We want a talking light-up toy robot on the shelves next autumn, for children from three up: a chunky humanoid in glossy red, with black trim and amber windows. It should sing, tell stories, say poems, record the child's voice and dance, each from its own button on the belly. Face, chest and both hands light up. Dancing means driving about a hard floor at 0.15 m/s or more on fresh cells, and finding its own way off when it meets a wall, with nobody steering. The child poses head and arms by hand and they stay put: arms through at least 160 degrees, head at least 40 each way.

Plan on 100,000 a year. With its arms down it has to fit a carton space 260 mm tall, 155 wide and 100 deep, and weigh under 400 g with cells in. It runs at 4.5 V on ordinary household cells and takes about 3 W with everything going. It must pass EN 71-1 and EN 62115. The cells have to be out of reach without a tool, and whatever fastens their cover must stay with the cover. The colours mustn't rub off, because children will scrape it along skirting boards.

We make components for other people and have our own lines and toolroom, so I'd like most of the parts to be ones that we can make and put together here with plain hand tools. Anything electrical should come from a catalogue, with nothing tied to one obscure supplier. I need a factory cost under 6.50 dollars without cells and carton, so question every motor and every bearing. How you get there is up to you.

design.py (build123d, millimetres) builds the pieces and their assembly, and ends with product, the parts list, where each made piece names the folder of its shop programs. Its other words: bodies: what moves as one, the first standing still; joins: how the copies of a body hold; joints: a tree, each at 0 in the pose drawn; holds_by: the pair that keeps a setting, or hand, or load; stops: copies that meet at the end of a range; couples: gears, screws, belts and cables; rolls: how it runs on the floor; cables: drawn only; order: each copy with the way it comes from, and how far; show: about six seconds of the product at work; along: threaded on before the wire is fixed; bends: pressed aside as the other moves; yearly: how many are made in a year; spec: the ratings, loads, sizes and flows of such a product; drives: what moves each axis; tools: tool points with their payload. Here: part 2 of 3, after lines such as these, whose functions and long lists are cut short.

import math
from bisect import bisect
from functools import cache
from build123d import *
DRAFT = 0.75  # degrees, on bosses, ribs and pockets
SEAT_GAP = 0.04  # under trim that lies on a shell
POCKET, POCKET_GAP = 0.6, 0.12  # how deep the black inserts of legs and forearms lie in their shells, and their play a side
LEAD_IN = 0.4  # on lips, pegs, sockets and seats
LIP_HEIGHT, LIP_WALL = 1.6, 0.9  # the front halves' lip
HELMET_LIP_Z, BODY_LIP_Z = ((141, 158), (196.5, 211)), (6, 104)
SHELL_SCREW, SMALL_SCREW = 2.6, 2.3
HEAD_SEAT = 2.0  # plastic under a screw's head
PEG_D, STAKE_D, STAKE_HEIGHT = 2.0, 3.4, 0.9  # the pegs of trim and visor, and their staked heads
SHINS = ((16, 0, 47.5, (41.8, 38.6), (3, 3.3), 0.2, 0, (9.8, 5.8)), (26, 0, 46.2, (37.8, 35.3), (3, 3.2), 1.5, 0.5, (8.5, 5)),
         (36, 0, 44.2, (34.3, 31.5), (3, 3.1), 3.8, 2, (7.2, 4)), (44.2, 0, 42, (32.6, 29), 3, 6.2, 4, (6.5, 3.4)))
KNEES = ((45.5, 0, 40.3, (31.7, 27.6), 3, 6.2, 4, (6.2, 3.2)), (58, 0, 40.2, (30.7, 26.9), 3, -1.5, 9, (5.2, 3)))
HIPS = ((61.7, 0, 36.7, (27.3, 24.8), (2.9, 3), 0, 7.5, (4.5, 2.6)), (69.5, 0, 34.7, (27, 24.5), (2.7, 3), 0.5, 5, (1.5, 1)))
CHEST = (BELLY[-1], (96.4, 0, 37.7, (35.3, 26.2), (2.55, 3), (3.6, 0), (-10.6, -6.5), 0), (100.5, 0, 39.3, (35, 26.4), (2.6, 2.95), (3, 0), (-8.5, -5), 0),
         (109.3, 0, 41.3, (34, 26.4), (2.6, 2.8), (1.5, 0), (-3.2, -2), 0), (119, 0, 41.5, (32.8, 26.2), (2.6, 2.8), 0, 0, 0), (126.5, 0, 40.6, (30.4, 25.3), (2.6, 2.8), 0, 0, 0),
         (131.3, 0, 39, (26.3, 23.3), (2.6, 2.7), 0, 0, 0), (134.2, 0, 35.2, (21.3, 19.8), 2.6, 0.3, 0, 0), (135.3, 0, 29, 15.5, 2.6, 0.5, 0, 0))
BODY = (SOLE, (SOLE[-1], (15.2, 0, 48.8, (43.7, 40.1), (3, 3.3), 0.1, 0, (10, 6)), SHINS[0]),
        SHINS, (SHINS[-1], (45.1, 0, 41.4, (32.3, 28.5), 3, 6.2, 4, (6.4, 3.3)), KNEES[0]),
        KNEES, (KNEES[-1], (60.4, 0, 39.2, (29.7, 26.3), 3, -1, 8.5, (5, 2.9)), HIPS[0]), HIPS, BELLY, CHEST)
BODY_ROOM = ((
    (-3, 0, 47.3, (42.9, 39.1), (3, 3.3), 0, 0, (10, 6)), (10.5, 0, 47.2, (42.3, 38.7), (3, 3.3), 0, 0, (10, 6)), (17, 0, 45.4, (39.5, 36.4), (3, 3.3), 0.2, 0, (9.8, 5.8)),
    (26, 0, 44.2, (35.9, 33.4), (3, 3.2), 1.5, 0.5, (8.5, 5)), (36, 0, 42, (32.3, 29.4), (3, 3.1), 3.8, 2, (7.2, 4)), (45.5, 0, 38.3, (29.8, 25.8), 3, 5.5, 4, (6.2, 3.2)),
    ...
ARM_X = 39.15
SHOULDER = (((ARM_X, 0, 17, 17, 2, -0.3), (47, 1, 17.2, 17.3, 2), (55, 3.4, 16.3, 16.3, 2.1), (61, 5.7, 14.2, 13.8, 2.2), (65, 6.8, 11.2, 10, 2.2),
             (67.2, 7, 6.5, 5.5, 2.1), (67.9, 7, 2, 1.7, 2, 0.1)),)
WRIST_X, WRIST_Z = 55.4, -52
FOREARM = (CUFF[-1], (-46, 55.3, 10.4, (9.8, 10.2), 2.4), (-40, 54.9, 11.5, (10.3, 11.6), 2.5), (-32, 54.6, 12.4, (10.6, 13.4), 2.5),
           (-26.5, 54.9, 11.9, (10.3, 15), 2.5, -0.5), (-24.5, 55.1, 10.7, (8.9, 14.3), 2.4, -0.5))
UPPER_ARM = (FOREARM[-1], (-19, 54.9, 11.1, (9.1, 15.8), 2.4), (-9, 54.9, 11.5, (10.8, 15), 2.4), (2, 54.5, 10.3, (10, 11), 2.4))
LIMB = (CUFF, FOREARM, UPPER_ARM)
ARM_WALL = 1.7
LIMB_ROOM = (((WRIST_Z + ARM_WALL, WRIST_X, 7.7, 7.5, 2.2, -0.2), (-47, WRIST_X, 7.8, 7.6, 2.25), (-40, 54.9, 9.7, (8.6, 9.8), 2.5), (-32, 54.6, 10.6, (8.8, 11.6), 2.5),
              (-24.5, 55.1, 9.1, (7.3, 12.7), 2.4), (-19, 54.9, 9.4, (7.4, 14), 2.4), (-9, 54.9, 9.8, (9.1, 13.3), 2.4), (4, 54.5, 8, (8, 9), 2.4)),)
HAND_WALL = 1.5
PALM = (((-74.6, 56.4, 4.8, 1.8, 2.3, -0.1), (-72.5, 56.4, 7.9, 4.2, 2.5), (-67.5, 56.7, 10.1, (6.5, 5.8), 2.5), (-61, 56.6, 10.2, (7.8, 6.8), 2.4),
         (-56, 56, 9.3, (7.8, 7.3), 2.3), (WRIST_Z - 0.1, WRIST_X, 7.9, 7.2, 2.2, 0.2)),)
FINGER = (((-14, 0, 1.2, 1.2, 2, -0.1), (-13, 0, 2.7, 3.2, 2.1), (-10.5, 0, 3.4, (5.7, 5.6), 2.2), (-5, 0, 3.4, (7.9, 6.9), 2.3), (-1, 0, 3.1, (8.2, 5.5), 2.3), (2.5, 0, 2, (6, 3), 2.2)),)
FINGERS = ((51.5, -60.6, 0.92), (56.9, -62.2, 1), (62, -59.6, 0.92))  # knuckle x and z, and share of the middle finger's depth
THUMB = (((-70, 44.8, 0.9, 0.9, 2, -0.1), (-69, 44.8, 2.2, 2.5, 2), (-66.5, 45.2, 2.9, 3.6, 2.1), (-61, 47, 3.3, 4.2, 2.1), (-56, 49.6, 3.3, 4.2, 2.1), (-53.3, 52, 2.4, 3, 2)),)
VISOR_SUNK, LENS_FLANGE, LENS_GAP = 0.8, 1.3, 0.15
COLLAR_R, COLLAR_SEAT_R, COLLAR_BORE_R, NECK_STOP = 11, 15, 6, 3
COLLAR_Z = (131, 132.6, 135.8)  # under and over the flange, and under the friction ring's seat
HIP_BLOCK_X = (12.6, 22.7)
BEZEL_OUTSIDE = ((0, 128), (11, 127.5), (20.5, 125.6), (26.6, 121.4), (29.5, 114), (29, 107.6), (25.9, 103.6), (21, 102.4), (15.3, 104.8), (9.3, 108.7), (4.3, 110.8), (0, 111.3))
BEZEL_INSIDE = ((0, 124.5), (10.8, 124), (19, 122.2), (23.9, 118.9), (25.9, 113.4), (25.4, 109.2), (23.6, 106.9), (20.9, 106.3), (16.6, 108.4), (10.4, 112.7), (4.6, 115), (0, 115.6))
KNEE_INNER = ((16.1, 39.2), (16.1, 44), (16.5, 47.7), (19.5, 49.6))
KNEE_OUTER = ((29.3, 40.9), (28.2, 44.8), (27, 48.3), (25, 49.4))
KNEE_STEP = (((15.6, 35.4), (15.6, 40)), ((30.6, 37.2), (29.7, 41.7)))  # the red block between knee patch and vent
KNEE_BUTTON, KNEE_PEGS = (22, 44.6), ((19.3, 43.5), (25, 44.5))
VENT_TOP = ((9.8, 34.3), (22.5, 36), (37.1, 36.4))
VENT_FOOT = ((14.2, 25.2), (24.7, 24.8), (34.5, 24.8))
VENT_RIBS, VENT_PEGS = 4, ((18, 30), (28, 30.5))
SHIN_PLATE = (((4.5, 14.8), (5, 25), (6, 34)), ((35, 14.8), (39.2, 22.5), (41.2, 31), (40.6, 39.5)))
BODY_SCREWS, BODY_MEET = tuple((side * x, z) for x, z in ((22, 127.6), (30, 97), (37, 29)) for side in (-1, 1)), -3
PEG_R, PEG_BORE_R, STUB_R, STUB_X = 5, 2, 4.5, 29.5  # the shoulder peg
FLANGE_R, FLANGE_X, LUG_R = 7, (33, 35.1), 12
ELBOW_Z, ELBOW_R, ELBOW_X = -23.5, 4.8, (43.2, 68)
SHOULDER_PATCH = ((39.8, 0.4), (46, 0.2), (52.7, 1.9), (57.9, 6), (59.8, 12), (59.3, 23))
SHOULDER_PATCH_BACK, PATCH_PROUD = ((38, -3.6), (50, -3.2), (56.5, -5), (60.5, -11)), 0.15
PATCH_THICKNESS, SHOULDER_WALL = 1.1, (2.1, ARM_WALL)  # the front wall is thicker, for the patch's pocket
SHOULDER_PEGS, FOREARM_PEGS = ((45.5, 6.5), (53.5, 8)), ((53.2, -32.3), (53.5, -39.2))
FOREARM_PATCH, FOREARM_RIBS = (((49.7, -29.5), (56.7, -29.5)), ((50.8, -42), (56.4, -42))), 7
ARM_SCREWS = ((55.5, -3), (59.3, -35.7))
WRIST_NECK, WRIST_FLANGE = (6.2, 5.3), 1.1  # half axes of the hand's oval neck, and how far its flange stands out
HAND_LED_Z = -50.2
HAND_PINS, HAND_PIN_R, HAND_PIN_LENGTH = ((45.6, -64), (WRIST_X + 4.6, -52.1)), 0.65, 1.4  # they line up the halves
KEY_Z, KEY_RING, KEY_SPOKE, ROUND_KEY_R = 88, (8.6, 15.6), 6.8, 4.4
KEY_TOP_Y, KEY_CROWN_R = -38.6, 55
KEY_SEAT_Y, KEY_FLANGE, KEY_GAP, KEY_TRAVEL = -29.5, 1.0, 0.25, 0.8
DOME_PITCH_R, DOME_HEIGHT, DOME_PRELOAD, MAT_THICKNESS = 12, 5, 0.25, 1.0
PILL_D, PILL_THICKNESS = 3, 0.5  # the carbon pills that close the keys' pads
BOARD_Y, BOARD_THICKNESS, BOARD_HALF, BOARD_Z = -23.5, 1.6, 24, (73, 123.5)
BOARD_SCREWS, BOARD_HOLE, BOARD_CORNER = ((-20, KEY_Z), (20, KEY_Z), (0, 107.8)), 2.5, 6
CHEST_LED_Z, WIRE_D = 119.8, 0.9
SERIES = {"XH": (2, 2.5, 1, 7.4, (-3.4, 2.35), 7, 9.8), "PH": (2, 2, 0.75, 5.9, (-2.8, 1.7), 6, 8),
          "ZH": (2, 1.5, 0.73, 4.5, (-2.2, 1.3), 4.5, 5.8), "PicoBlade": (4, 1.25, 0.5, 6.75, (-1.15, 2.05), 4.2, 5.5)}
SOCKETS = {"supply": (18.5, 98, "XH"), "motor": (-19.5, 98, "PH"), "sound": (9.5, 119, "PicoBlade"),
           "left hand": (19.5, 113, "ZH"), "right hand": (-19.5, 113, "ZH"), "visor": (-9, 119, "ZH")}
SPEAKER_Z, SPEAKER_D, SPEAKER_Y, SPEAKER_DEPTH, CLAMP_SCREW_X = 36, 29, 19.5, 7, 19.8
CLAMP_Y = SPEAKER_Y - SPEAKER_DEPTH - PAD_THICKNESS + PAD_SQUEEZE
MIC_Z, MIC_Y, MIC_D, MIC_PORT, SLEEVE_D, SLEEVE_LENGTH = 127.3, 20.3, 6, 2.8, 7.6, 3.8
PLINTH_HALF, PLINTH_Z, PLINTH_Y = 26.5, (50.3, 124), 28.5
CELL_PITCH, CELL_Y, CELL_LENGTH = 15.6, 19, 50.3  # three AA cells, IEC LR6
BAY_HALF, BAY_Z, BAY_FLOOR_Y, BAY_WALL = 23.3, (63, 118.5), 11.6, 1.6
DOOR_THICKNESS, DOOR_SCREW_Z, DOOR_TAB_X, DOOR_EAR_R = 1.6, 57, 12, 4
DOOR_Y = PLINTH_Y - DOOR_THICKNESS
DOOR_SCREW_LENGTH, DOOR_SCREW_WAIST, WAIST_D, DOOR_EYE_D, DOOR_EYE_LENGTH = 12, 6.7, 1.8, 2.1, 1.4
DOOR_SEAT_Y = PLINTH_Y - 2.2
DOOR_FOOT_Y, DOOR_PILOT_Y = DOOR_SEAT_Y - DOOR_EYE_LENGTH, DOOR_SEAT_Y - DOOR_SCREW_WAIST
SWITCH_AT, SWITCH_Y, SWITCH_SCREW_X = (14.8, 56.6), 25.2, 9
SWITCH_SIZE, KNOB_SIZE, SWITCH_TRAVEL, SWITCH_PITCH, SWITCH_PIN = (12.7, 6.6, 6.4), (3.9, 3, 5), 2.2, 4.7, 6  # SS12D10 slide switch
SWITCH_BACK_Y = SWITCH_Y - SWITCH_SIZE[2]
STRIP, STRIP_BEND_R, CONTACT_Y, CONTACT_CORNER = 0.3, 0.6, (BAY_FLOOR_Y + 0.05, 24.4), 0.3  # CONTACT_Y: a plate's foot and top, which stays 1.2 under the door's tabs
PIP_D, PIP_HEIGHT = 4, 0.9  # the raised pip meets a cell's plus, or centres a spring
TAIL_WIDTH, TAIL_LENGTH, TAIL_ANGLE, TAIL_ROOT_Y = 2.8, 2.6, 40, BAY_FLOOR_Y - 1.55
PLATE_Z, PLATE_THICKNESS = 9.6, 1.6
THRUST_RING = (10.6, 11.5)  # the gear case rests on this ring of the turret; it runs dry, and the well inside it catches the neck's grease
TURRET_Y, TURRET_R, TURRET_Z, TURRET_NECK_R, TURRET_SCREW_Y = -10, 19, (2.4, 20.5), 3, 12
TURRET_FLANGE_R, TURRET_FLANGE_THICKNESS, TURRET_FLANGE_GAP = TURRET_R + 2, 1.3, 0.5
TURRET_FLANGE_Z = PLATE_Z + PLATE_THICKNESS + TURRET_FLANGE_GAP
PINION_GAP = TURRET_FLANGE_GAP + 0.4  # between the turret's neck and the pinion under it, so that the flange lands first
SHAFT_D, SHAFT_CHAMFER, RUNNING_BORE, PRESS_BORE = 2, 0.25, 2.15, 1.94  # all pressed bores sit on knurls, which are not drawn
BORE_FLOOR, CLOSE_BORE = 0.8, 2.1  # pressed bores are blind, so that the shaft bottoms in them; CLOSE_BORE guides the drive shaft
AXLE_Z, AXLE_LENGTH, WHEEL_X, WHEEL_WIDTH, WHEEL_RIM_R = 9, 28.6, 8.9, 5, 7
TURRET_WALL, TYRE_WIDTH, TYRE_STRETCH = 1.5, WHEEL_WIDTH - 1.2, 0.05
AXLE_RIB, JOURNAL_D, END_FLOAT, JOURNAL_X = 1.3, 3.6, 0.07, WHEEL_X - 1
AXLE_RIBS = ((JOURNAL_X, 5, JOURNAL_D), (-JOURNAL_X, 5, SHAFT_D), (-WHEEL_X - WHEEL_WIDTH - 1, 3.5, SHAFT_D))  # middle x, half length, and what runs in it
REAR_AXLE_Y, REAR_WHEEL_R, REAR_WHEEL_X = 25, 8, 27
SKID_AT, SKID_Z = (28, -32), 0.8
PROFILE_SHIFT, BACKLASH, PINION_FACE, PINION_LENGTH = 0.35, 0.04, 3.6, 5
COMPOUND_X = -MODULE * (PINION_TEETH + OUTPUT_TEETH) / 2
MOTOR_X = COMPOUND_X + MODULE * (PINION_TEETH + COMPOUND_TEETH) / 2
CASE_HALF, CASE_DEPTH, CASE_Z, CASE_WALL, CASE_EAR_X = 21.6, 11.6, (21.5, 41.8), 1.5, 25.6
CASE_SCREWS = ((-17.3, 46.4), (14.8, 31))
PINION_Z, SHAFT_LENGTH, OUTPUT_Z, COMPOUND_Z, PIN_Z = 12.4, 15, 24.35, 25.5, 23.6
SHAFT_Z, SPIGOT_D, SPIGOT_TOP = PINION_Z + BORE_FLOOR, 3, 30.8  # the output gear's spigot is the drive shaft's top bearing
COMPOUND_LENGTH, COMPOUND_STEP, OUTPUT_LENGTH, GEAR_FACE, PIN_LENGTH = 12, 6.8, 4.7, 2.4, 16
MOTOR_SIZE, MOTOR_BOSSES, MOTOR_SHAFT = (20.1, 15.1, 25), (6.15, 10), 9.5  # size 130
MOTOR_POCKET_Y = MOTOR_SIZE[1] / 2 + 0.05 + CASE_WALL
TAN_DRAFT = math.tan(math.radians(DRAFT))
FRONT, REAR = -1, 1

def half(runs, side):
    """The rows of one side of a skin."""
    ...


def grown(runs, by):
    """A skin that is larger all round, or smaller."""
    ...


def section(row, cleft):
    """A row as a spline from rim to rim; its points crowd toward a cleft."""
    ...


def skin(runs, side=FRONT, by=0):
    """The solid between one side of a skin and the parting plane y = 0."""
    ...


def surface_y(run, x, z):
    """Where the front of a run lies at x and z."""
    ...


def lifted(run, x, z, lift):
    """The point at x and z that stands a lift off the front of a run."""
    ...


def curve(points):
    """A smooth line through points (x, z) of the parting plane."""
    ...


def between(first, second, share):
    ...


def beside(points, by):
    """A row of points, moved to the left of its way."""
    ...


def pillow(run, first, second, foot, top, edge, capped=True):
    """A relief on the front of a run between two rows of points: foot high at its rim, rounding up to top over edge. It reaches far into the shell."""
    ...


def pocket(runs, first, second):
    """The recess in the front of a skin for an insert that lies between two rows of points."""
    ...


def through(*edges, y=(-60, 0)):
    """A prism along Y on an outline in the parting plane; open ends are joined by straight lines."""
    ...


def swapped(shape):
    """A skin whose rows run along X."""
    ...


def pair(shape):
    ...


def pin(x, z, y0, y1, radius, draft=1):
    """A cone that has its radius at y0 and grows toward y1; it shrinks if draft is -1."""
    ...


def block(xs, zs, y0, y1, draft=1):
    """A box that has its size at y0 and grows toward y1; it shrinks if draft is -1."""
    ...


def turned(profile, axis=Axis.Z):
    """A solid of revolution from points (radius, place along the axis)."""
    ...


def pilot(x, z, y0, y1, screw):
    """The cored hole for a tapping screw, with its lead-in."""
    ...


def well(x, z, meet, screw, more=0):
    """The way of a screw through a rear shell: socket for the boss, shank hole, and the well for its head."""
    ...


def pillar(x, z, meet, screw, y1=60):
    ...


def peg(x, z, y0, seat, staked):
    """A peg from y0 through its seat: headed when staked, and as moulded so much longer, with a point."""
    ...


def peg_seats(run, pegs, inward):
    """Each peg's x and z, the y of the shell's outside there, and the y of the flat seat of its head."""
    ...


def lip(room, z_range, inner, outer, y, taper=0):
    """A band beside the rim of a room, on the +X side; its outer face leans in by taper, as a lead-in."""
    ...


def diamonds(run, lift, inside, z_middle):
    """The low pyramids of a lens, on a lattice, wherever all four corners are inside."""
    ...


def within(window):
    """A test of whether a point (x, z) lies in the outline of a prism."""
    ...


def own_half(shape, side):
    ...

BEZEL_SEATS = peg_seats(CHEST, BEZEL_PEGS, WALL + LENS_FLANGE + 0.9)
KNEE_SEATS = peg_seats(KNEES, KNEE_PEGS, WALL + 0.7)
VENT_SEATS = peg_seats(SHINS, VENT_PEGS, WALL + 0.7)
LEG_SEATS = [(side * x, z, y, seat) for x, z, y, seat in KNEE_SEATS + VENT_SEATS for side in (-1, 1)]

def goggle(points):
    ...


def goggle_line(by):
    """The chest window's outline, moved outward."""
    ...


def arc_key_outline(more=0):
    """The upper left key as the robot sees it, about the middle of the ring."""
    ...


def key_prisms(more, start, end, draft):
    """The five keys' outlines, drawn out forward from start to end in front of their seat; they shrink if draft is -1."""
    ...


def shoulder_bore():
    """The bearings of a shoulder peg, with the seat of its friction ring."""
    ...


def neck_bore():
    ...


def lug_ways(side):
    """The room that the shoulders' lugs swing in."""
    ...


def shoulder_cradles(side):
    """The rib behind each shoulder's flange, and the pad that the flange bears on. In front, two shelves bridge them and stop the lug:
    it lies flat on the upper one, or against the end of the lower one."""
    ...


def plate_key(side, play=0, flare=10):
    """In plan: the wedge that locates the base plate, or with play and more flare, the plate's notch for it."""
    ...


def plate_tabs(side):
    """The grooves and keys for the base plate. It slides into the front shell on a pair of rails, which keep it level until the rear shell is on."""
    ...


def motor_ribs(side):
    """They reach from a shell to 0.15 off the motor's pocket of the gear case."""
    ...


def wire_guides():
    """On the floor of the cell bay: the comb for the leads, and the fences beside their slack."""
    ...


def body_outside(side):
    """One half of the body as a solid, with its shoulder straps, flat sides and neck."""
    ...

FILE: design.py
@cache
def make_body_front():
    with BuildPart() as room:
        add(skin(BODY_ROOM))
        add(lug_ways(FRONT))
        add([pin(x, z, BODY_MEET, -60, SHELL_SCREW) for x, z in BODY_SCREWS], mode=Mode.SUBTRACT)
        add([pin(x, z, BOARD_Y, -45, SMALL_SCREW) for x, z in BOARD_SCREWS], mode=Mode.SUBTRACT)
        add([pin(x, z, seat, -45, STAKE_D / 2 + 0.3) for x, z, y, seat in LEG_SEATS], mode=Mode.SUBTRACT)
        add(key_prisms(KEY_GAP + 1.15, 0, 10, 1), mode=Mode.SUBTRACT)
        add([*shoulder_cradles(FRONT), *motor_ribs(FRONT)], mode=Mode.SUBTRACT)
        add(plate_tabs(FRONT), mode=Mode.SUBTRACT)
        add(block((-NECK_STOP / 2, NECK_STOP / 2), (COLLAR_Z[0], 136), -COLLAR_R - 0.3, -30), mode=Mode.SUBTRACT)  # the neck's stop rib
    with BuildPart() as shin_plate:
        add(pillow(SHINS, *SHIN_PLATE, 0.2, 1.2, 2.2))
        top, foot = beside(VENT_TOP, 5), beside(VENT_FOOT, -0.7)
        add(through(curve(((top[0][0] - 2.3, top[0][1]), top[1], (top[2][0] + 1.9, top[2][1]))), curve(((foot[2][0] + 0.5, foot[2][1]), foot[1], (foot[0][0] - 0.6, foot[0][1])))), mode=Mode.SUBTRACT)
    with BuildPart() as body:
        add(body_outside(FRONT))
        add(pair(shin_plate.part))
        add(pair(pillow(HIPS, *(((x, 55.5), (x, 69)) for x in HIP_BLOCK_X), 0.5, 1.3, 1.2, capped=False)))
        add(pair(pillow(KNEES, *KNEE_STEP, 0.45, 0.7, 0.8, capped=False)))
        add(pair(pocket(BODY, KNEE_INNER, KNEE_OUTER)), mode=Mode.SUBTRACT)
        add(pair(pocket(BODY, VENT_TOP, VENT_FOOT)), mode=Mode.SUBTRACT)
        add(room.part, mode=Mode.SUBTRACT)
        add([goggle(BEZEL_INSIDE), *key_prisms(KEY_GAP, -0.1, 12, -1)], mode=Mode.SUBTRACT)
        add([*pair(shoulder_bore()), neck_bore()], mode=Mode.SUBTRACT)
        add([pin(x, z, y - 5, seat + 0.5, PEG_D / 2 + 0.08, 0) for x, z, y, seat in LEG_SEATS + BEZEL_SEATS], mode=Mode.SUBTRACT)
        add([pilot(x, z, BODY_MEET, surface_y(BODY_ROOM[0], x, z) + 0.8, SHELL_SCREW) for x, z in BODY_SCREWS], mode=Mode.SUBTRACT)
        add([pilot(x, z, BOARD_Y, BOARD_Y - 6, SMALL_SCREW) for x, z in BOARD_SCREWS], mode=Mode.SUBTRACT)
        add(pair(lip(half(BODY_ROOM, FRONT)[0], BODY_LIP_Z, 0.05, 0.05 + LIP_WALL, (0, LIP_HEIGHT), LEAD_IN)))
    return body.part


def body_rebates(more=0):
    z0, z1 = BODY_LIP_Z
    return pair(lip(half(BODY_ROOM, FRONT)[0], (z0 - 5, z1 + 2.6), -1, LIP_WALL + 0.15 + more, (-1, LIP_HEIGHT + 0.2 + more)))


def plinth_room(more=0):
    return block((-PLINTH_HALF + 1.9 - more, PLINTH_HALF - 1.9 + more), (PLINTH_Z[0] + 1.9 - more, PLINTH_Z[1] - 1.7 + more), SWITCH_Y + more, 14)


def bay(more=0):
    """The pocket for the cells, with more all round."""
    return block((-BAY_HALF - more, BAY_HALF + more), (BAY_Z[0] - more, BAY_Z[1] + more), BAY_FLOOR_Y - more, 40, 0.7)


def door_outline(more=0):
    """In the parting plane's x and z: the lid over the bay, and the ear for its screw."""
    top, foot = BAY_Z[1] + BAY_WALL, BAY_Z[0] - 1.3
    with BuildSketch() as outline:
        with Locations((0, (top + foot) / 2)):
            RectangleRounded(2 * (BAY_HALF + 1.3 + more), top - foot + 2 * more, 1.5 + more)
        with Locations((0, DOOR_SCREW_Z + 4)):
            SlotCenterToCenter(8, 2 * (DOOR_EAR_R + more), rotation=90)
    return outline.face()


def tab_pockets(more=0):
    """The room under the plinth's rim that the door's tabs reach into."""
    return pair(block((DOOR_TAB_X - 4.3 - more, DOOR_TAB_X + 4.3 + more), (BAY_Z[1] - 0.5, PLINTH_Z[1] - 1.75), DOOR_Y + more, DOOR_Y - 2.6, 0))


@cache
def make_body_rear():
    sx, sz = SWITCH_AT
    sw, sh = SWITCH_SIZE[:2]
    with BuildPart() as room:
        add(skin(BODY_ROOM, REAR))
        add([plinth_room(), *lug_ways(REAR)])
        add(block((-BAY_HALF - BAY_WALL - 0.1, BAY_HALF + BAY_WALL + 0.1), (BAY_Z[0] - BAY_WALL, BAY_Z[1] + BAY_WALL), BAY_FLOOR_Y - 1.5, 40, 0.7), mode=Mode.SUBTRACT)
        add([pillar(x, z, BODY_MEET, SHELL_SCREW) for x, z in BODY_SCREWS], mode=Mode.SUBTRACT)
        add(shoulder_cradles(REAR), mode=Mode.SUBTRACT)
        add(plate_tabs(REAR), mode=Mode.SUBTRACT)
        add([pin(0, DOOR_SCREW_Z, DOOR_SEAT_Y - DOOR_SCREW_LENGTH - 2, 40, SHELL_SCREW + 0.1), pin(0, DOOR_SCREW_Z, DOOR_FOOT_Y - 1.4, 40, DOOR_EAR_R + 1.2)], mode=Mode.SUBTRACT)
        # The switch stands in a frame between two bosses, and a clamp is screwed across its back
        seat = [Pos(sx, y, sz) * Wire.make_rect(sw + 2 * play, sh + 2 * play, Plane.XZ) for y, play in ((SWITCH_Y - 3, 0.1 + LEAD_IN), (SWITCH_Y - 3 + LEAD_IN, 0.1), (SWITCH_Y + 2, 0.1))]
        add(block((sx - sw / 2 - 1.5, sx + sw / 2 + 1.5), (PLINTH_Z[0] + 1, BAY_Z[0] - 1), SWITCH_Y - 3, SWITCH_Y + 2, 0).cut(Solid.make_loft(seat, ruled=True)), mode=Mode.SUBTRACT)
        add([pin(sx + way * SWITCH_SCREW_X, sz, SWITCH_BACK_Y, SWITCH_Y + 2, SMALL_SCREW - 0.25) for way in (-1, 1)], mode=Mode.SUBTRACT)
        # Seats of speaker and microphone
        r, y = SPEAKER_D / 2, SPEAKER_Y
        add(turned([(r - 1, y), (r + 0.1, y), (r + 0.15, y - 1.5), (r + 0.45, y - 1.8), (r + 1.2, y - 1.8), (r + 1.5, 40), (r - 1.25, 40)], Axis((0, 0, SPEAKER_Z), (0, 1, 0))), mode=Mode.SUBTRACT)
        add(pair(pin(CLAMP_SCREW_X, SPEAKER_Z, CLAMP_Y, 45, SMALL_SCREW)), mode=Mode.SUBTRACT)
        add(pin(0, MIC_Z, MIC_Y - SLEEVE_LENGTH, 40, SLEEVE_D / 2 + 1), mode=Mode.SUBTRACT)
    with BuildPart() as body:
        add(body_outside(REAR))
        with BuildPart(mode=Mode.PRIVATE) as plinth:
            with BuildSketch(Plane.XZ.offset(-12)):
                with Locations((0, sum(PLINTH_Z) / 2)):
                    RectangleRounded(2 * PLINTH_HALF + 0.6, PLINTH_Z[1] - PLINTH_Z[0] + 0.6, 3)
            extrude(amount=12 - PLINTH_Y, taper=1)
            chamfer(plinth.edges().group_by(Axis.Y)[-1], 0.6)
        add(plinth.part)
        add(room.part, mode=Mode.SUBTRACT)
        add([*(pillar(x, z, BODY_MEET, SHELL_SCREW, 0) for x, z in BODY_SCREWS), *motor_ribs(REAR), *wire_guides()])
        add([well(x, z, BODY_MEET, SHELL_SCREW) for x, z in BODY_SCREWS], mode=Mode.SUBTRACT)
        add([*pair(shoulder_bore()), neck_bore()], mode=Mode.SUBTRACT)
        add(body_rebates(), mode=Mode.SUBTRACT)
        # The bay: dividers, and ribs behind which the contacts stand
        with BuildPart(mode=Mode.PRIVATE) as lanes_room:
            add(bay())
            ends = BAY_Z[0] + 0.6, BAY_Z[1] - 0.6
            add(pair(block((CELL_PITCH / 2 - 0.45, CELL_PITCH / 2 + 0.45), (ends[0] + 0.5, ends[1] - 0.5), CELL_Y - 1, BAY_FLOOR_Y - 1)), mode=Mode.SUBTRACT)
            add([turn * block((-CELL_PITCH / 2 - 0.45, -CELL_PITCH / 2 + 0.45), (BAY_Z[0] - 1, ends[0] + 0.5), CELL_Y + 2, BAY_FLOOR_Y - 1, 0.7) for turn in (Pos(), BAY_TURN)], mode=Mode.SUBTRACT)
            for zs in ((ends[0], ends[0] + 0.9), (ends[1] - 0.9, ends[1])):
                for xs in ((CELL_PITCH / 2 - 2.4, CELL_PITCH / 2 + 2.4), (BAY_HALF - 2, BAY_HALF + 2)):
                    add(pair(block(xs, zs, CELL_Y + 3, BAY_FLOOR_Y - 1, 0.7)), mode=Mode.SUBTRACT)
        add(lanes_room.part, mode=Mode.SUBTRACT)
        for lanes, places in ((1, END_CONTACTS), (2, BRIDGE_CONTACTS)):  # slots for the tails
            xs = tail_x(lanes) - TAIL_WIDTH / 2 - 0.15, tail_x(lanes) + TAIL_WIDTH / 2 + 0.15
            add([place * block(xs, (0, STRIP + 0.25), BAY_FLOOR_Y - 2, BAY_FLOOR_Y + 0.2, 0) for place in places], mode=Mode.SUBTRACT)
        add(Solid.extrude(Plane.XZ.offset(-DOOR_Y) * door_outline(), (0, 5, 0)), mode=Mode.SUBTRACT)
        add(tab_pockets(), mode=Mode.SUBTRACT)
        # The seat of the door's ear, the room for its screw's thread when undone, and the pilot
        clear = SHELL_SCREW / 2 + 0.2
        add(turned([(0, DOOR_PILOT_Y), (clear, DOOR_PILOT_Y), (clear + 0.06, DOOR_FOOT_Y), (DOOR_EAR_R - 0.1, DOOR_FOOT_Y), (DOOR_EAR_R - 0.05, DOOR_Y + 0.1), (0, DOOR_Y + 0.1)],
                   Axis((0, 0, DOOR_SCREW_Z), (0, 1, 0))), mode=Mode.SUBTRACT)
        add(pilot(0, DOOR_SCREW_Z, DOOR_PILOT_Y, DOOR_SEAT_Y - DOOR_SCREW_LENGTH - 0.7, SHELL_SCREW), mode=Mode.SUBTRACT)
        add([pilot(sx + way * SWITCH_SCREW_X, sz, SWITCH_BACK_Y, SWITCH_BACK_Y + 5.7, SMALL_SCREW) for way in (-1, 1)], mode=Mode.SUBTRACT)
        # Slots for the switch's knob, the speaker and the microphone
        along, up = (KNOB_SIZE[0] + SWITCH_TRAVEL) / 2 + 0.4, KNOB_SIZE[1] / 2 + 0.3
        add(block((sx - along, sx + along), (sz - up, sz + up), SWITCH_Y - 1, 30), mode=Mode.SUBTRACT)
        for k in range(-2, 3):
            with BuildSketch(Plane.XZ.offset(-SPEAKER_Y)):
                with Locations((0, SPEAKER_Z + 4 * k)):
                    SlotOverall(2 * math.sqrt(12 ** 2 - (4 * k) ** 2) - 1, 1.6)
            extrude(amount=-20, mode=Mode.SUBTRACT)
        add(turned([(0, MIC_Y - 5), (SLEEVE_D / 2 + 0.2, MIC_Y - 5), (SLEEVE_D / 2 - 0.1, MIC_Y - 3), (SLEEVE_D / 2 - 0.1, MIC_Y), (MIC_PORT / 2, MIC_Y), (MIC_PORT / 2, 30), (0, 30)], Axis((0, 0, MIC_Z), (0, 1, 0))), mode=Mode.SUBTRACT)
        add(pair(pilot(CLAMP_SCREW_X, SPEAKER_Z, CLAMP_Y, CLAMP_Y + 9, SMALL_SCREW)), mode=Mode.SUBTRACT)
    return body.part


@cache
def make_chest_lens():
    with BuildPart() as flange:
        add(goggle(goggle_line(1.3)))
        add([pin(x, z, -45, -15, STAKE_D / 2 + 0.7, 0) for x, z, y, seat in BEZEL_SEATS])
        add(Pos(0, SEAT_GAP, 0) * skin(BODY_ROOM), mode=Mode.INTERSECT)
    with BuildPart() as hollow:
        add(Pos(0, LENS_FLANGE + 0.1, 0) * skin(BODY_ROOM))
        add([pin(x, z, seat, -45, STAKE_D / 2 + 0.4, 0) for x, z, y, seat in BEZEL_SEATS], mode=Mode.SUBTRACT)
    with BuildPart() as lens:
        add(goggle(goggle_line(-LENS_GAP)))
        add(skin(BODY), mode=Mode.INTERSECT)
        add(flange.part)
        add(hollow.part, mode=Mode.SUBTRACT)
        add([pin(x, z, y - 5, seat + 1, PEG_D / 2 + 0.08, 0) for x, z, y, seat in BEZEL_SEATS], mode=Mode.SUBTRACT)
        add(diamonds(CHEST, 0, within(goggle(goggle_line(-0.4))), CHEST_LED_Z))
    return lens.part


@cache
def make_chest_bezel(staked=True):
    outside, inside = (((-p[1][0], p[1][1]), *p, (-p[-2][0], p[-2][1])) for p in (BEZEL_OUTSIDE, BEZEL_INSIDE))
    with BuildPart() as bezel:
        add(pillow(CHEST, outside, inside, 0.9, 1.9, 1.6, capped=False))
        split(bisect_by=Plane.YZ)
        mirror(about=Plane.YZ)
        add(Pos(0, -SEAT_GAP, 0) * skin(BODY), mode=Mode.SUBTRACT)
        add([peg(x, z, y - 1.1, seat, staked) for x, z, y, seat in BEZEL_SEATS])
    return bezel.part


@cache
def make_knee_patch_left(staked=True):
    x, z = KNEE_BUTTON
    with BuildPart() as patch:
        add(pillow(KNEES, KNEE_INNER, KNEE_OUTER, 0.35, 0.9, 1.2))
        y = lifted(KNEES, x, z, 0.9).Y
        add(turned([(0, y - 1), (1, y - 0.9), (1.7, y - 0.55), (2.1, y - 0.8), (2.7, y - 0.75), (3.1, y + 1.5), (0, y + 1.5)], Axis((x, 0, z), (0, 1, 0))))
        add(Pos(0, POCKET - SEAT_GAP, 0) * skin(BODY), mode=Mode.SUBTRACT)
        add([peg(x, z, y - 0.2, seat, staked) for x, z, y, seat in KNEE_SEATS])
    return patch.part


@cache
def make_shin_vent_left(staked=True):
    with BuildPart() as vent:
        add(pillow(SHINS, VENT_TOP, VENT_FOOT, 0.4, 0.5, 1))
        rails = [tuple((x + 0.25 * (1 - i), z) for i, (x, z) in enumerate(between(VENT_TOP, VENT_FOOT, (k + share) / VENT_RIBS))) for k in range(VENT_RIBS) for share in (0.07, 0.93)]
        add([pillow(SHINS, top, foot, 0.6, 1.4, 1.2) for top, foot in zip(rails[::2], rails[1::2])])
        add(Pos(0, POCKET - SEAT_GAP, 0) * skin(BODY), mode=Mode.SUBTRACT)
        add([peg(x, z, y - 0.15, seat, staked) for x, z, y, seat in VENT_SEATS])
    return vent.part


def mirrored(piece):
    with BuildPart() as other:
        mirror(piece, about=Plane.YZ)
    return other.part


def make_knee_patch_right(staked=True):
    return mirrored(make_knee_patch_left(staked))


def make_shin_vent_right(staked=True):
    return mirrored(make_shin_vent_left(staked))


@cache
def make_battery_door():
    top = BAY_Z[1] + BAY_WALL
    with BuildPart() as door:
        with BuildSketch(Plane.XZ.offset(-DOOR_Y)):
            add(door_outline(-0.2))
        extrude(amount=-DOOR_THICKNESS)
        screw_axis, eye, head = Axis((0, 0, DOOR_SCREW_Z), (0, 1, 0)), DOOR_EYE_D / 2, SHELL_SCREW + 0.05
        add(turned([(0, DOOR_FOOT_Y), (DOOR_EAR_R - 0.3 - LEAD_IN, DOOR_FOOT_Y), (DOOR_EAR_R - 0.3, DOOR_FOOT_Y + LEAD_IN), (DOOR_EAR_R - 0.25, DOOR_Y), (0, DOOR_Y)], screw_axis))
        add(turned([(0, DOOR_FOOT_Y), (eye, DOOR_FOOT_Y), (eye, DOOR_SEAT_Y - 0.25), (eye + 0.25, DOOR_SEAT_Y), (head, DOOR_SEAT_Y), (head + 0.05, PLINTH_Y), (0, PLINTH_Y)], screw_axis), mode=Mode.SUBTRACT)
        for x in (-DOOR_TAB_X, DOOR_TAB_X):
            with BuildSketch(Plane.YZ.offset(x)):
                Polygon((DOOR_Y + 0.5, top - 2.4), (DOOR_Y + 0.5, top - 0.3), (DOOR_Y - 0.08, top - 0.3), (DOOR_Y - 0.08, top + 1.1), (DOOR_Y - 0.4, top + 1.6),
                        (DOOR_Y - 1.3, top + 1.6), (DOOR_Y - 1.3, top - 1.3), (DOOR_Y, top - 2.4), align=None)
            extrude(amount=3.9, both=True)
        with BuildSketch(Plane.XZ.offset(-PLINTH_Y)):
            with Locations([(0, BAY_Z[0] + 4 + 2.5 * k) for k in range(4)]):
                SlotOverall(14, 1.2)
        extrude(amount=-0.5)
    return door.part


def lane_xs(lanes):
    return [(k - (lanes - 1) / 2) * CELL_PITCH for k in range(lanes)]


def tail_x(lanes):
    """The middle of a contact's tail, which goes through the bay's floor."""
    return (1.4 + TAIL_WIDTH - lanes * CELL_PITCH) / 2


def contact_flat(lanes):
    """A cell contact's outline in the strip."""
    (foot, top), edge = CONTACT_Y, tail_x(lanes) - TAIL_WIDTH / 2
    tip = TAIL_ROOT_Y - math.radians(TAIL_ANGLE) * (STRIP_BEND_R + STRIP / 2) - TAIL_LENGTH
    return [(edge, top), (edge, tip), (edge + TAIL_WIDTH, tip), (edge + TAIL_WIDTH, foot), (-edge, foot), (-edge, top)]


def contact(lanes, bent_over):
    """It lies on z = 0, against the bay's end wall, with a pip for each cell. Its tail is bent over behind the floor."""
    pip = lambda z: turned([(0, z), (PIP_D / 2 + PIP_HEIGHT, z), (PIP_D / 2, z + PIP_HEIGHT), (0, z + PIP_HEIGHT)])
    with BuildPart() as strip:
        with BuildSketch() as flat:
            Polygon(*contact_flat(lanes), align=None)
            fillet(flat.vertices(), CONTACT_CORNER)
        extrude(amount=STRIP)
        with Locations([(x, CELL_Y) for x in lane_xs(lanes)]):
            add(pip(STRIP))
            add(pip(0), mode=Mode.SUBTRACT)
        if bent_over:
            x, angle, inner, outer = tail_x(lanes), math.radians(TAIL_ANGLE), STRIP_BEND_R, STRIP_BEND_R + STRIP
            add(block((x - TAIL_WIDTH, x + TAIL_WIDTH), (-1, 1), TAIL_ROOT_Y, 0, 0), mode=Mode.SUBTRACT)
            on_arc = lambda r, a: (TAIL_ROOT_Y - r * math.sin(a), outer - r * math.cos(a))
            on_tip = lambda r: (on_arc(r, angle)[0] - TAIL_LENGTH * math.cos(angle), on_arc(r, angle)[1] + TAIL_LENGTH * math.sin(angle))
            with BuildSketch(Plane.YZ.offset(x)):
                with BuildLine():
                    for r in (inner, outer):
                        ThreePointArc(on_arc(r, 0), on_arc(r, angle / 2), on_arc(r, angle))
                    Polyline(on_arc(inner, angle), on_tip(inner), on_tip(outer), on_arc(outer, angle))
                    Line(on_arc(inner, 0), on_arc(outer, 0))
                make_face()
            extrude(amount=TAIL_WIDTH / 2, both=True)
    return strip.part


BAY_TURN = Pos(0, 0, sum(BAY_Z)) * Rot(0, 180, 0)
END_CONTACTS = [turn * Pos(-CELL_PITCH, 0, BAY_Z[0]) for turn in (Pos(), BAY_TURN)]
BRIDGE_CONTACTS = [turn * Pos(CELL_PITCH / 2, 0, BAY_Z[0]) for turn in (Pos(), BAY_TURN)]


def make_end_contact():
    return contact(1, bent_over=True)


def make_bridge_contact():
    return contact(2, bent_over=True)


def make_switch_clamp():
    """A bar across the back of the switch, with a slot for its pins."""
    with BuildPart() as clamp:
        with BuildSketch():
            RectangleRounded(SWITCH_SIZE[0] + 2, SWITCH_SIZE[1] + 0.6, 1)
            SlotCenterToCenter(2 * SWITCH_SCREW_X, 5)
            SlotCenterToCenter(2 * SWITCH_PITCH + 0.6, 1.8, mode=Mode.SUBTRACT)
            with Locations((-SWITCH_SCREW_X, 0), (SWITCH_SCREW_X, 0)):
                Circle(SMALL_SCREW / 2 + 0.15, mode=Mode.SUBTRACT)
        extrude(amount=HEAD_SEAT)
    return clamp.part


# ---- Keys, board and sound. Keys, mat and board are built facing +Z.
def key(outline, stem_at):
    """A hollow key with a crowned face, its flange under z = 0, and a stem that stands on its dome."""
    height = KEY_SEAT_Y - KEY_TOP_Y
    crown = lambda inset: Pos(0, 0, height - KEY_CROWN_R) * Rot(90, 0, 0) * Solid.make_sphere(KEY_CROWN_R - inset)
    with BuildPart() as hollow:
        loft([Pos(0, 0, z) * outline(-1.1 - TAN_DRAFT * z) for z in (-KEY_FLANGE, height)], ruled=True)
        add(crown(1.5), mode=Mode.INTERSECT)
        with Locations((*stem_at, -KEY_FLANGE)):
            Cone(1, 1 + TAN_DRAFT * 12, 12, align=(Align.CENTER, Align.CENTER, Align.MIN), mode=Mode.SUBTRACT)
    with BuildPart() as cap:
        extrude(outline(0), amount=height + 1, taper=DRAFT)
        add(crown(0), mode=Mode.INTERSECT)
        fillet(cap.faces().filter_by(GeomType.SPHERE)[0].edges(), 0.6)
        extrude(outline(1), amount=-KEY_FLANGE)
        add(hollow.part, mode=Mode.SUBTRACT)
    return cap.part


DOMES = [(0, 0), *((DOME_PITCH_R * math.cos(a), DOME_PITCH_R * math.sin(a)) for a in (math.radians(45 + 90 * k) for k in range(4)))]


def make_arc_key():
    return key(arc_key_outline, DOMES[1])


def make_round_key():
    return key(lambda more: Face(Wire.make_circle(ROUND_KEY_R + more)), DOMES[0])


PILL_Z = KEY_TRAVEL + DOME_PRELOAD


def make_key_mat():
    """Five domes on a sheet, higher by their preload than they sit. Each is moulded onto a carbon pill, which stands one key travel over the board."""
    ears = [(x, z - KEY_Z) for x, z in BOARD_SCREWS]
    pill, top = PILL_Z + PILL_THICKNESS, DOME_HEIGHT + DOME_PRELOAD
    with BuildPart() as mat:
        with BuildSketch():
            RectangleRounded(29, 28, 4)
            for x, y in ears:
                SlotCenterPoint((x / 2, y / 2), (x, y), 7.6)
            with Locations(ears):
                Circle(SMALL_SCREW + 0.05, mode=Mode.SUBTRACT)
            with Locations(DOMES):
                Circle(3.5, mode=Mode.SUBTRACT)
        extrude(amount=MAT_THICKNESS)
        dome = turned([(0, pill), (PILL_D / 2, pill), (PILL_D / 2, 2.4), (1.85, 2.4), (3.3, 0.8), (3.4, 0), (4, 0), (4, MAT_THICKNESS), (2, 3.1), (1.9, top), (0, top)])
        with Locations(DOMES):
            add(dome)
    return mat.part


BOARD_OUTLINE = [(side * x, z - KEY_Z) for side in (1, -1) for x, z in ((BOARD_HALF - BOARD_CORNER, BOARD_Z[0]), (BOARD_HALF, BOARD_Z[0] + BOARD_CORNER), (BOARD_HALF, BOARD_Z[1]))[::side]]


def pole_xs(series):
    poles, pitch = SERIES[series][:2]
    return [(k - (poles - 1) / 2) * pitch for k in range(poles)]


def make_main_board():
    """The key pads and the chest LED are on its underside, all else on top."""
    with BuildPart() as board:
        with BuildSketch():
            Polygon(*BOARD_OUTLINE, align=None)
            with Locations([(x, z - KEY_Z) for x, z in BOARD_SCREWS]):
                Circle(BOARD_HOLE / 2, mode=Mode.SUBTRACT)
            for x, z, series in SOCKETS.values():
                with Locations([(dx - x, z - KEY_Z) for dx in pole_xs(series)]):
                    Circle(SERIES[series][2] / 2, mode=Mode.SUBTRACT)
            with Locations([(dx, CHEST_LED_Z - KEY_Z) for dx in (-1.27, 1.27)]):
                Circle(0.45, mode=Mode.SUBTRACT)
        extrude(amount=BOARD_THICKNESS)
    return board.part

def make_speaker_clamp():
    with BuildPart() as clamp:
        with BuildSketch():
            SlotCenterToCenter(2 * CLAMP_SCREW_X, 7)
            Circle(8)
            with Locations((-CLAMP_SCREW_X, 0), (CLAMP_SCREW_X, 0)):
                Circle(SMALL_SCREW / 2 + 0.15, mode=Mode.SUBTRACT)
        extrude(amount=HEAD_SEAT)
        with BuildSketch():
            Circle(7.8)
            Circle(6.75, mode=Mode.SUBTRACT)
        extrude(amount=-2.8)
    return clamp.part


# ---- Arms, built as the left one hangs from its shoulder axis
FOREARM_SEATS = peg_seats(FOREARM, FOREARM_PEGS, ARM_WALL + 0.5)
SHOULDER_SEATS = [(x, z, y, seat) for z, x, y, seat in peg_seats(SHOULDER[0], [p[::-1] for p in SHOULDER_PEGS], SHOULDER_WALL[0] + 0.5)]


def arm_room(side, more=0):
    with BuildPart() as room:
        add(swapped(skin(SHOULDER, side, more - SHOULDER_WALL[side == REAR])))
        add(skin(LIMB_ROOM, side, more))
    return room.part


def oval(axes, z0, z1):
    return Solid.extrude(Face(Wire.make_ellipse(*axes, Plane((WRIST_X, 0, z0)))), (0, 0, z1 - z0))


def arm_openings():
    """The bore of the shoulder peg, and the oval hole for the hand's neck."""
    return [Solid.make_cylinder(PEG_BORE_R, 33, Plane.YZ.offset(10)), oval([a + 0.1 for a in WRIST_NECK], WRIST_Z - 20, WRIST_Z + ARM_WALL + 0.6)]


def arm_outside(side):
    x0, x1 = FLANGE_X
    with BuildPart() as lug:  # one half of the stop, a quarter of a disc on top of the flange
        with BuildSketch(Plane.YZ.offset(x0)):
            Circle(LUG_R)
            Circle(FLANGE_R - 1, mode=Mode.SUBTRACT)
            Polygon(*((0, 0), (2 * side * LUG_R, 2 * LUG_R), (0, 2 * LUG_R))[::side], align=None, mode=Mode.INTERSECT)
        extrude(amount=x1 - x0)
        add(block((x0 + 0.05, x1 - 0.1), (0, 2 * LUG_R), 0, side * LUG_R, -1), mode=Mode.INTERSECT)
    with BuildPart() as arm:
        add(swapped(skin(SHOULDER, side)))
        add(skin(LIMB, side))
        inner, outer = ELBOW_X
        elbow = turned([(0, inner - 0.2), (ELBOW_R - 0.7, inner), (ELBOW_R, inner + 0.7), (ELBOW_R, outer - 1.2), (ELBOW_R - 0.8, outer - 0.4), (2.4, outer - 0.3), (2, outer), (0, outer + 0.15)],
                       Axis((0, 0, ELBOW_Z), (1, 0, 0)))
        add(own_half(elbow, side))
        add(own_half(turned([(0, STUB_X - 0.1), (STUB_R - 0.5, STUB_X), (STUB_R, STUB_X + 0.6), (STUB_R, x0 - 0.05), (FLANGE_R, x0), (FLANGE_R, x1 - 0.04), (PEG_R, x1), (PEG_R, ARM_X + 1), (0, ARM_X + 1)], Axis.X), side))
        add(lug.part)
    return arm.part


@cache
def make_arm_front_left():
    with BuildPart() as room:
        add(arm_room(FRONT))
        add([pin(x, z, 0, -30, SMALL_SCREW) for x, z in ARM_SCREWS], mode=Mode.SUBTRACT)
        add([pin(x, z, seat, -30, STAKE_D / 2 + 0.3) for x, z, y, seat in FOREARM_SEATS + SHOULDER_SEATS], mode=Mode.SUBTRACT)
    with BuildPart() as arm:
        add(arm_outside(FRONT))
        add(pillow(UPPER_ARM, ((51, -26), (51, -19)), ((56, -26), (56, -19)), 0.3, 1, 1.2))  # the tab in the crook of the elbow
        add(pocket(LIMB, *FOREARM_PATCH), mode=Mode.SUBTRACT)
        add(shoulder_field(POCKET_GAP, 1).cut(shoulder_floor()), mode=Mode.SUBTRACT)
        add(room.part, mode=Mode.SUBTRACT)
        add(arm_openings(), mode=Mode.SUBTRACT)
        add([pin(x, z, y - 5, seat + 0.5, PEG_D / 2 + 0.08, 0) for x, z, y, seat in FOREARM_SEATS + SHOULDER_SEATS], mode=Mode.SUBTRACT)
        add([pilot(x, z, 0, -7, SMALL_SCREW) for x, z in ARM_SCREWS], mode=Mode.SUBTRACT)
    return arm.part


@cache
def make_arm_rear_left():
    with BuildPart() as room:
        add(arm_room(REAR))
        add([pillar(x, z, 0, SMALL_SCREW) for x, z in ARM_SCREWS], mode=Mode.SUBTRACT)
    with BuildPart() as arm:
        add(arm_outside(REAR))
        add(room.part, mode=Mode.SUBTRACT)
        add([pillar(x, z, 0, SMALL_SCREW, 0) for x, z in ARM_SCREWS])
        add([well(x, z, 0, SMALL_SCREW) for x, z in ARM_SCREWS], mode=Mode.SUBTRACT)
        add(arm_openings(), mode=Mode.SUBTRACT)
    return arm.part


def ahead_of_shoulder_seam(more=0):
    """All that lies in front of the shoulder patch's rear edge."""
    back = beside(SHOULDER_PATCH_BACK, more)
    with BuildPart() as room:
        with BuildSketch(Plane.XY.offset(-5)):
            with BuildLine():
                Spline(*back)
                Polyline(back[-1], (61, -30), (38, -30), back[0])
            make_face()
        extrude(amount=45)
    return room.part


def shoulder_field(more=0, inward=0):
    """The outline of the shoulder patch from the front and from above, with more all round; its pocket runs on inward, out of the arm."""
    (x, z), *edge = beside(SHOULDER_PATCH, -more)
    return through(curve(((x - inward, z), *edge)), curve(((x - inward, 23), (x - inward, 10)))) & ahead_of_shoulder_seam(more)


def shoulder_floor(more=0):
    """The floor of the shoulder patch's pocket."""
    rows, = grown(half(SHOULDER, FRONT), PATCH_PROUD - PATCH_THICKNESS + more)
    return swapped(skin((((ARM_X - 2, -0.3, *rows[0][2:]), *rows),)))


@cache
def make_shoulder_patch_left(staked=True):
    """An insert that stands slightly proud of its pocket."""
    with BuildPart() as patch:
        add(shoulder_field())
        add(swapped(skin(SHOULDER, FRONT, PATCH_PROUD)), mode=Mode.INTERSECT)
        add(shoulder_floor(SEAT_GAP), mode=Mode.SUBTRACT)
        add([peg(x, z, y + PATCH_THICKNESS / 2 - PATCH_PROUD, seat, staked) for x, z, y, seat in SHOULDER_SEATS])
    return patch.part


@cache
def make_forearm_patch_left(staked=True):
    with BuildPart() as patch:
        add(pillow(FOREARM, *FOREARM_PATCH, 0.35, 0.45, 1))
        rails = [tuple((x + way * 0.25, z) for way, (x, z) in zip((1, -1), between(*FOREARM_PATCH, (k + share) / FOREARM_RIBS))) for k in range(FOREARM_RIBS) for share in (0.13, 0.87)]
        add([pillow(FOREARM, top, foot, 0.55, 0.9, 0.7) for top, foot in zip(rails[::2], rails[1::2])])
        add(Pos(0, POCKET - SEAT_GAP, 0) * skin(LIMB), mode=Mode.SUBTRACT)
        add([peg(x, z, y - 0.05, seat, staked) for x, z, y, seat in FOREARM_SEATS])
    return patch.part


def led_seat():
    """The way through a hand's neck, with the groove for the flange of a 5 mm LED."""
    z = HAND_LED_Z
    return turned([(0, z - 6), (2.6, z - 6), (2.6, z - 1.08), (3, z - 1.05), (3, z + 0.05), (2, z + 0.08), (2, z + 20), (0, z + 20)], Axis((WRIST_X, 0, 0), (0, 0, 1)))


def hand_room(side, more=0):
    return skin(PALM, side, more - HAND_WALL)


def hand(side):
    """One half of the left hand: palm, three fingers, thumb, and the flanged neck that the cuff holds."""
    cuff = WRIST_Z + ARM_WALL + 0.2
    with BuildPart() as shell:
        add(skin(PALM, side))
        for x, z, share in FINGERS:
            add(Pos(x, 0, z) * skin((tuple((*row[:3], row[3] * share, *row[4:]) for row in half(FINGER, side)[0]),), side))
        add(skin(THUMB, side))
        if side == FRONT:
            add(pillow(PALM[0], ((51.6, -53.6), (61, -53.6)), ((51.4, -60), (61.8, -60)), 0.35, 0.8, 1))  # the plate on the back of the hand
        add(own_half(oval(WRIST_NECK, WRIST_Z - 1, cuff + 0.5), side))
        add(own_half(oval([a + WRIST_FLANGE for a in WRIST_NECK], cuff, cuff + 1.3), side))
        add(hand_room(side), mode=Mode.SUBTRACT)
        add(led_seat(), mode=Mode.SUBTRACT)
        if side == FRONT:
            add([pin(x, z, 0, -HAND_PIN_LENGTH - 0.3, HAND_PIN_R + 0.05, 0) for x, z in HAND_PINS], mode=Mode.SUBTRACT)
        else:
            add([pin(x, z, 0, -HAND_PIN_LENGTH, HAND_PIN_R, -1) for x, z in HAND_PINS])
    return shell.part


@cache
def make_hand_back_left():
    return hand(FRONT)


@cache
def make_hand_palm_left():
    return hand(REAR)


def make_arm_front_right():
    return mirrored(make_arm_front_left())


def make_arm_rear_right():
    return mirrored(make_arm_rear_left())


def make_shoulder_patch_right(staked=True):
    return mirrored(make_shoulder_patch_left(staked))


def make_forearm_patch_right(staked=True):
    return mirrored(make_forearm_patch_left(staked))


def make_hand_back_right():
    return mirrored(make_hand_back_left())


def make_hand_palm_right():
    return mirrored(make_hand_palm_left())


# ---- Base and drive. Plate, turret and gear case are built about the turret's axis, at their heights over the floor.
STANDING = (Align.CENTER, Align.CENTER, Align.MIN)


def post(x, y, z0, z1, radius):
    """A boss along Z that has its radius at its free end z0."""
    return Solid.make_cone(radius, radius + TAN_DRAFT * abs(z1 - z0), abs(z1 - z0), Plane((x, y, z0), z_dir=(0, 0, z1 - z0)))


def upright(feature, x, y):
    """A feature made along Y, stood along Z at x and y."""
    return Pos(x, y, 0) * Rot(90, 0, 0) * feature


def make_base_plate():
    top, rear = PLATE_Z + PLATE_THICKNESS, REAR_AXLE_Y - TURRET_Y
    front, back = (section((0, *grown(half(BODY_ROOM, side), -0.5)[0][1][1:]), True) for side in (FRONT, REAR))
    with BuildPart() as plate:
        with BuildSketch(Plane.XY.offset(PLATE_Z)):
            with BuildLine():
                add([Pos(0, -TURRET_Y) * front, Pos(0, -TURRET_Y) * back.rotate(Axis.Z, 180)])
            make_face()
            Circle(TURRET_R + 1, mode=Mode.SUBTRACT)
            with Locations([(side * (REAR_WHEEL_X - 0.3 + 15), rear - REAR_WHEEL_R - 0.8 + 15) for side in (-1, 1)]):
                RectangleRounded(30, 30, 1, mode=Mode.SUBTRACT)
        extrude(amount=PLATE_THICKNESS)
        add([Pos(0, -TURRET_Y) * notch for side in (FRONT, REAR) for notch in pair(plate_key(side, 0.1, 25))], mode=Mode.SUBTRACT)
        # A ring under the plate stiffens the turret's opening
        add(turned([(TURRET_R + 1, PLATE_Z), (TURRET_R + 2.3, PLATE_Z), (TURRET_R + 2.2, PLATE_Z - 4), (TURRET_R + 1.1, PLATE_Z - 4)]))
        for side in (-1, 1):
            add(post(side * CASE_EAR_X, 0, CASE_Z[0], top, SHELL_SCREW + 0.2))
            add(upright(pilot(0, 0, CASE_Z[0], top + 0.4, SHELL_SCREW), side * CASE_EAR_X, 0), mode=Mode.SUBTRACT)
            # A peg under each toe catches the robot when it tips
            toe = Axis((side * SKID_AT[0], SKID_AT[1] - TURRET_Y, 0), (0, 0, 1))
            add(turned([(0, SKID_Z), (0.9, SKID_Z), (1.7, SKID_Z + 0.8), (2.6, PLATE_Z), (0, PLATE_Z)], toe))
            add(turned([(0, SKID_Z + 3), (0.7, SKID_Z + 3), (1.2, top), (0, top)], toe), mode=Mode.SUBTRACT)
            # The rear axle runs over a strap and under a saddle, each open on its other side for the mould
            x = side * (REAR_WHEEL_X - 3.3)
            with BuildSketch(Plane.XY.offset(PLATE_Z)):
                with Locations((x, rear)):
                    Rectangle(6, 5.6)
            extrude(amount=REAR_WHEEL_R - 2.5 - PLATE_Z, taper=DRAFT)
        add(axle_ways(), mode=Mode.SUBTRACT)
    return plate.part


def axle_ways():
    """Slots to the rear axle: from above at the straps, then from below at the saddles."""
    x, rear = REAR_WHEEL_X - 3.3, REAR_AXLE_Y - TURRET_Y
    with BuildSketch(Plane.YZ.offset(x)) as way:
        with Locations((rear, REAR_WHEEL_R + 3)):
            SlotCenterToCenter(6, RUNNING_BORE, rotation=90)
    strap = Solid.extrude(way.sketch.face(), (-3.2, 0, 0))
    return [*pair(strap), *pair(strap.rotate(Axis((x, rear, REAR_WHEEL_R), (0, 1, 0)), 180))]


def turret_cup(z, wall):
    """One half of the turret, from the axle's plane to z, with the ribs that the axle runs in."""
    with BuildPart() as cup:
        way = math.copysign(1, z - AXLE_Z)
        r, slope = TURRET_R, TAN_DRAFT * abs(z - AXLE_Z)
        add(turned([(0, z), (r - slope - 0.8, z), (r - slope, z - 0.8 * way), (r, AXLE_Z), (r - TURRET_WALL, AXLE_Z), (r - TURRET_WALL - slope, z - wall * way), (0, z - wall * way)]))
        for x, length, runs in AXLE_RIBS:
            add(upright(block((-AXLE_RIB / 2, AXLE_RIB / 2), (-length, length), AXLE_Z, z - 0.5 * way, 0.7), x, 0))
            add(Solid.make_cylinder((runs + RUNNING_BORE - SHAFT_D) / 2, 2, Plane((x - 1, 0, AXLE_Z), z_dir=(1, 0, 0))), mode=Mode.SUBTRACT)
    return cup.part


def make_turret_body():
    top, boss, neck = TURRET_Z[1], PINION_Z + PINION_LENGTH + PINION_GAP, OUTPUT_Z - 0.35
    with BuildPart() as turret:
        add(turret_cup(top, TURRET_WALL))
        # The flange, and the straight band under it that runs in the plate's opening
        root, under, over = TURRET_R - TURRET_WALL / 2, TURRET_FLANGE_Z, TURRET_FLANGE_Z + TURRET_FLANGE_THICKNESS
        add(turned([(root, AXLE_Z), (TURRET_R, AXLE_Z), (TURRET_R, under), (TURRET_FLANGE_R, under), (TURRET_FLANGE_R - TAN_DRAFT * TURRET_FLANGE_THICKNESS, over), (root, over)]))
        inner, outer = THRUST_RING
        add(turned([(inner - 0.15, top - 0.5), (outer + 0.15, top - 0.5), (outer, CASE_Z[0]), (inner, CASE_Z[0])]))
        # The neck; the drive shaft runs through it
        add(turned([(0, boss), (2.6, boss), (2.7, top - 1), (TURRET_NECK_R, top - 1), (TURRET_NECK_R, neck - 0.4), (TURRET_NECK_R - 0.4, neck), (0, neck)]))
        add(turned([(0, boss), (1.4, boss), (CLOSE_BORE / 2, boss + 0.35), (CLOSE_BORE / 2, neck), (0, neck)]), mode=Mode.SUBTRACT)
        for y in (-TURRET_SCREW_Y, TURRET_SCREW_Y):
            add(post(0, y, AXLE_Z, top - 1, SMALL_SCREW))
            add(upright(pilot(0, 0, AXLE_Z, top - TURRET_WALL, SMALL_SCREW), 0, y), mode=Mode.SUBTRACT)
    return turret.part


def make_turret_cover():
    foot = TURRET_Z[0]
    with BuildPart() as cover:
        add(turret_cup(foot, 1.3))
        with BuildSketch():
            with Locations([(side * (WHEEL_X + WHEEL_WIDTH / 2), 0) for side in (-1, 1)]):
                RectangleRounded(WHEEL_WIDTH + 0.4, 16, 0.5)
        extrude(amount=foot + 2, mode=Mode.SUBTRACT)
        for y in (-TURRET_SCREW_Y, TURRET_SCREW_Y):
            add(upright(pillar(0, 0, -AXLE_Z, SMALL_SCREW, -foot - 0.5).mirror(Plane.XZ), 0, y))
            add(upright(well(0, 0, -AXLE_Z, SMALL_SCREW).mirror(Plane.XZ), 0, y), mode=Mode.SUBTRACT)
    return cover.part


def case_room(side, more=0):
    """The gear chamber and the motor's pocket of one half of the gear case."""
    (z0, z1), (wide, thick, long), inset = CASE_Z, MOTOR_SIZE, CASE_WALL - more
    return [block((inset - CASE_HALF, CASE_HALF - inset), (z0 + inset, z1 - inset), 0, side * (CASE_DEPTH - inset), -1),
            block((MOTOR_X - wide / 2 - 0.15 - more, MOTOR_X + wide / 2 + 0.15 + more), (z1 - more, z1 + long + 0.2 + more), 0, side * (thick / 2 + 0.05 + more), -0.7)]


def case_openings():
    """The bearing of the turret's neck, the seats of the motor's two bosses, the notch for its leads, and the holes of the ears."""
    z0, z1 = CASE_Z
    rod = lambda x, r, a, b: Solid.make_cylinder(r, b - a, Plane((x, 0, a)))
    top, (front, rear) = z1 + MOTOR_SIZE[2], MOTOR_BOSSES
    return [rod(0, TURRET_NECK_R + 0.1, z0 - 20, OUTPUT_Z), rod(MOTOR_X, front / 2 + 0.06, z1 - 2, z1 + 1), rod(MOTOR_X, rear / 2 + 0.1, top - 1, top + 20),
            block((MOTOR_X - 9, MOTOR_X + 9), (top - 1, top + 20), -2, 2, 0), *(rod(side * CASE_EAR_X, SHELL_SCREW / 2 + 0.15, z0 - 20, z0 + 5) for side in (-1, 1))]


def case_half(side):
    (z0, z1), (wide, thick, long), back = CASE_Z, MOTOR_SIZE, side * (CASE_DEPTH - 1)
    (lug_x, lug_z), pin_top = CASE_SCREWS[0], COMPOUND_Z + COMPOUND_LENGTH + 0.2
    with BuildPart() as case:
        add(block((-CASE_HALF, CASE_HALF), CASE_Z, 0, side * CASE_DEPTH, -0.7))
        add(block((MOTOR_X - wide / 2 - 1.65, MOTOR_X + wide / 2 + 1.65), (z1 - 1, z1 + long + 1.7), 0, side * MOTOR_POCKET_Y, -1))
        add(pair(block((CASE_HALF - 1, CASE_EAR_X + 3.6), (z0, z0 + HEAD_SEAT), 0, side * 5.5, -0.7)))
        add(block((lug_x - 3.9, lug_x + 5.5), (z1 - 1, lug_z + 3.9), 0, side * HEAD_SEAT, 0))
        add(case_room(side), mode=Mode.SUBTRACT)
        # Blocks for the turret's neck, the output gear's spigot, and both ends of the compound gear's pin
        add(block((-5.5, 5.5), (z0 + 1, OUTPUT_Z - 0.15), 0, back, 0.7))
        add(block((-5, 5), (OUTPUT_Z + OUTPUT_LENGTH + 0.2, SPIGOT_TOP), 0, back, 0.7))
        add([block((COMPOUND_X - 2.2, COMPOUND_X + 2.2), zs, 0, back, 0.7) for zs in ((z0 + 1, COMPOUND_Z - 0.1), (pin_top, z1 - 1))])
        add(case_openings(), mode=Mode.SUBTRACT)
        with Locations((0, 0, OUTPUT_Z + 1)):
            Cylinder((SPIGOT_D + RUNNING_BORE - SHAFT_D) / 2, 7, align=STANDING, mode=Mode.SUBTRACT)
        with Locations((COMPOUND_X, 0, PIN_Z - 0.05)):
            Cylinder(SHAFT_D / 2 + 0.01, PIN_LENGTH + 0.15, align=STANDING, mode=Mode.SUBTRACT)
    return case.part


def make_gear_case_front():
    with BuildPart() as case:
        add(case_half(FRONT))
        (x0, z0), (x1, z1) = CASE_SCREWS
        add([pin(x0, z0, -8.5, -1, SMALL_SCREW), pin(x1, z1, 0, 1 - CASE_DEPTH, SMALL_SCREW)])
        add([pilot(x, z, 0, -7, SMALL_SCREW) for x, z in CASE_SCREWS], mode=Mode.SUBTRACT)
    return case.part


def make_gear_case_rear():
    with BuildPart() as case:
        add(case_half(REAR))
        (x0, z0), (x1, z1) = CASE_SCREWS
        add(pillar(x1, z1, 0, SMALL_SCREW, CASE_DEPTH - 1))
        add([pin(x0, z0, -1, 3, SMALL_SCREW / 2 + 0.15, 0), well(x1, z1, 0, SMALL_SCREW)], mode=Mode.SUBTRACT)
    return case.part
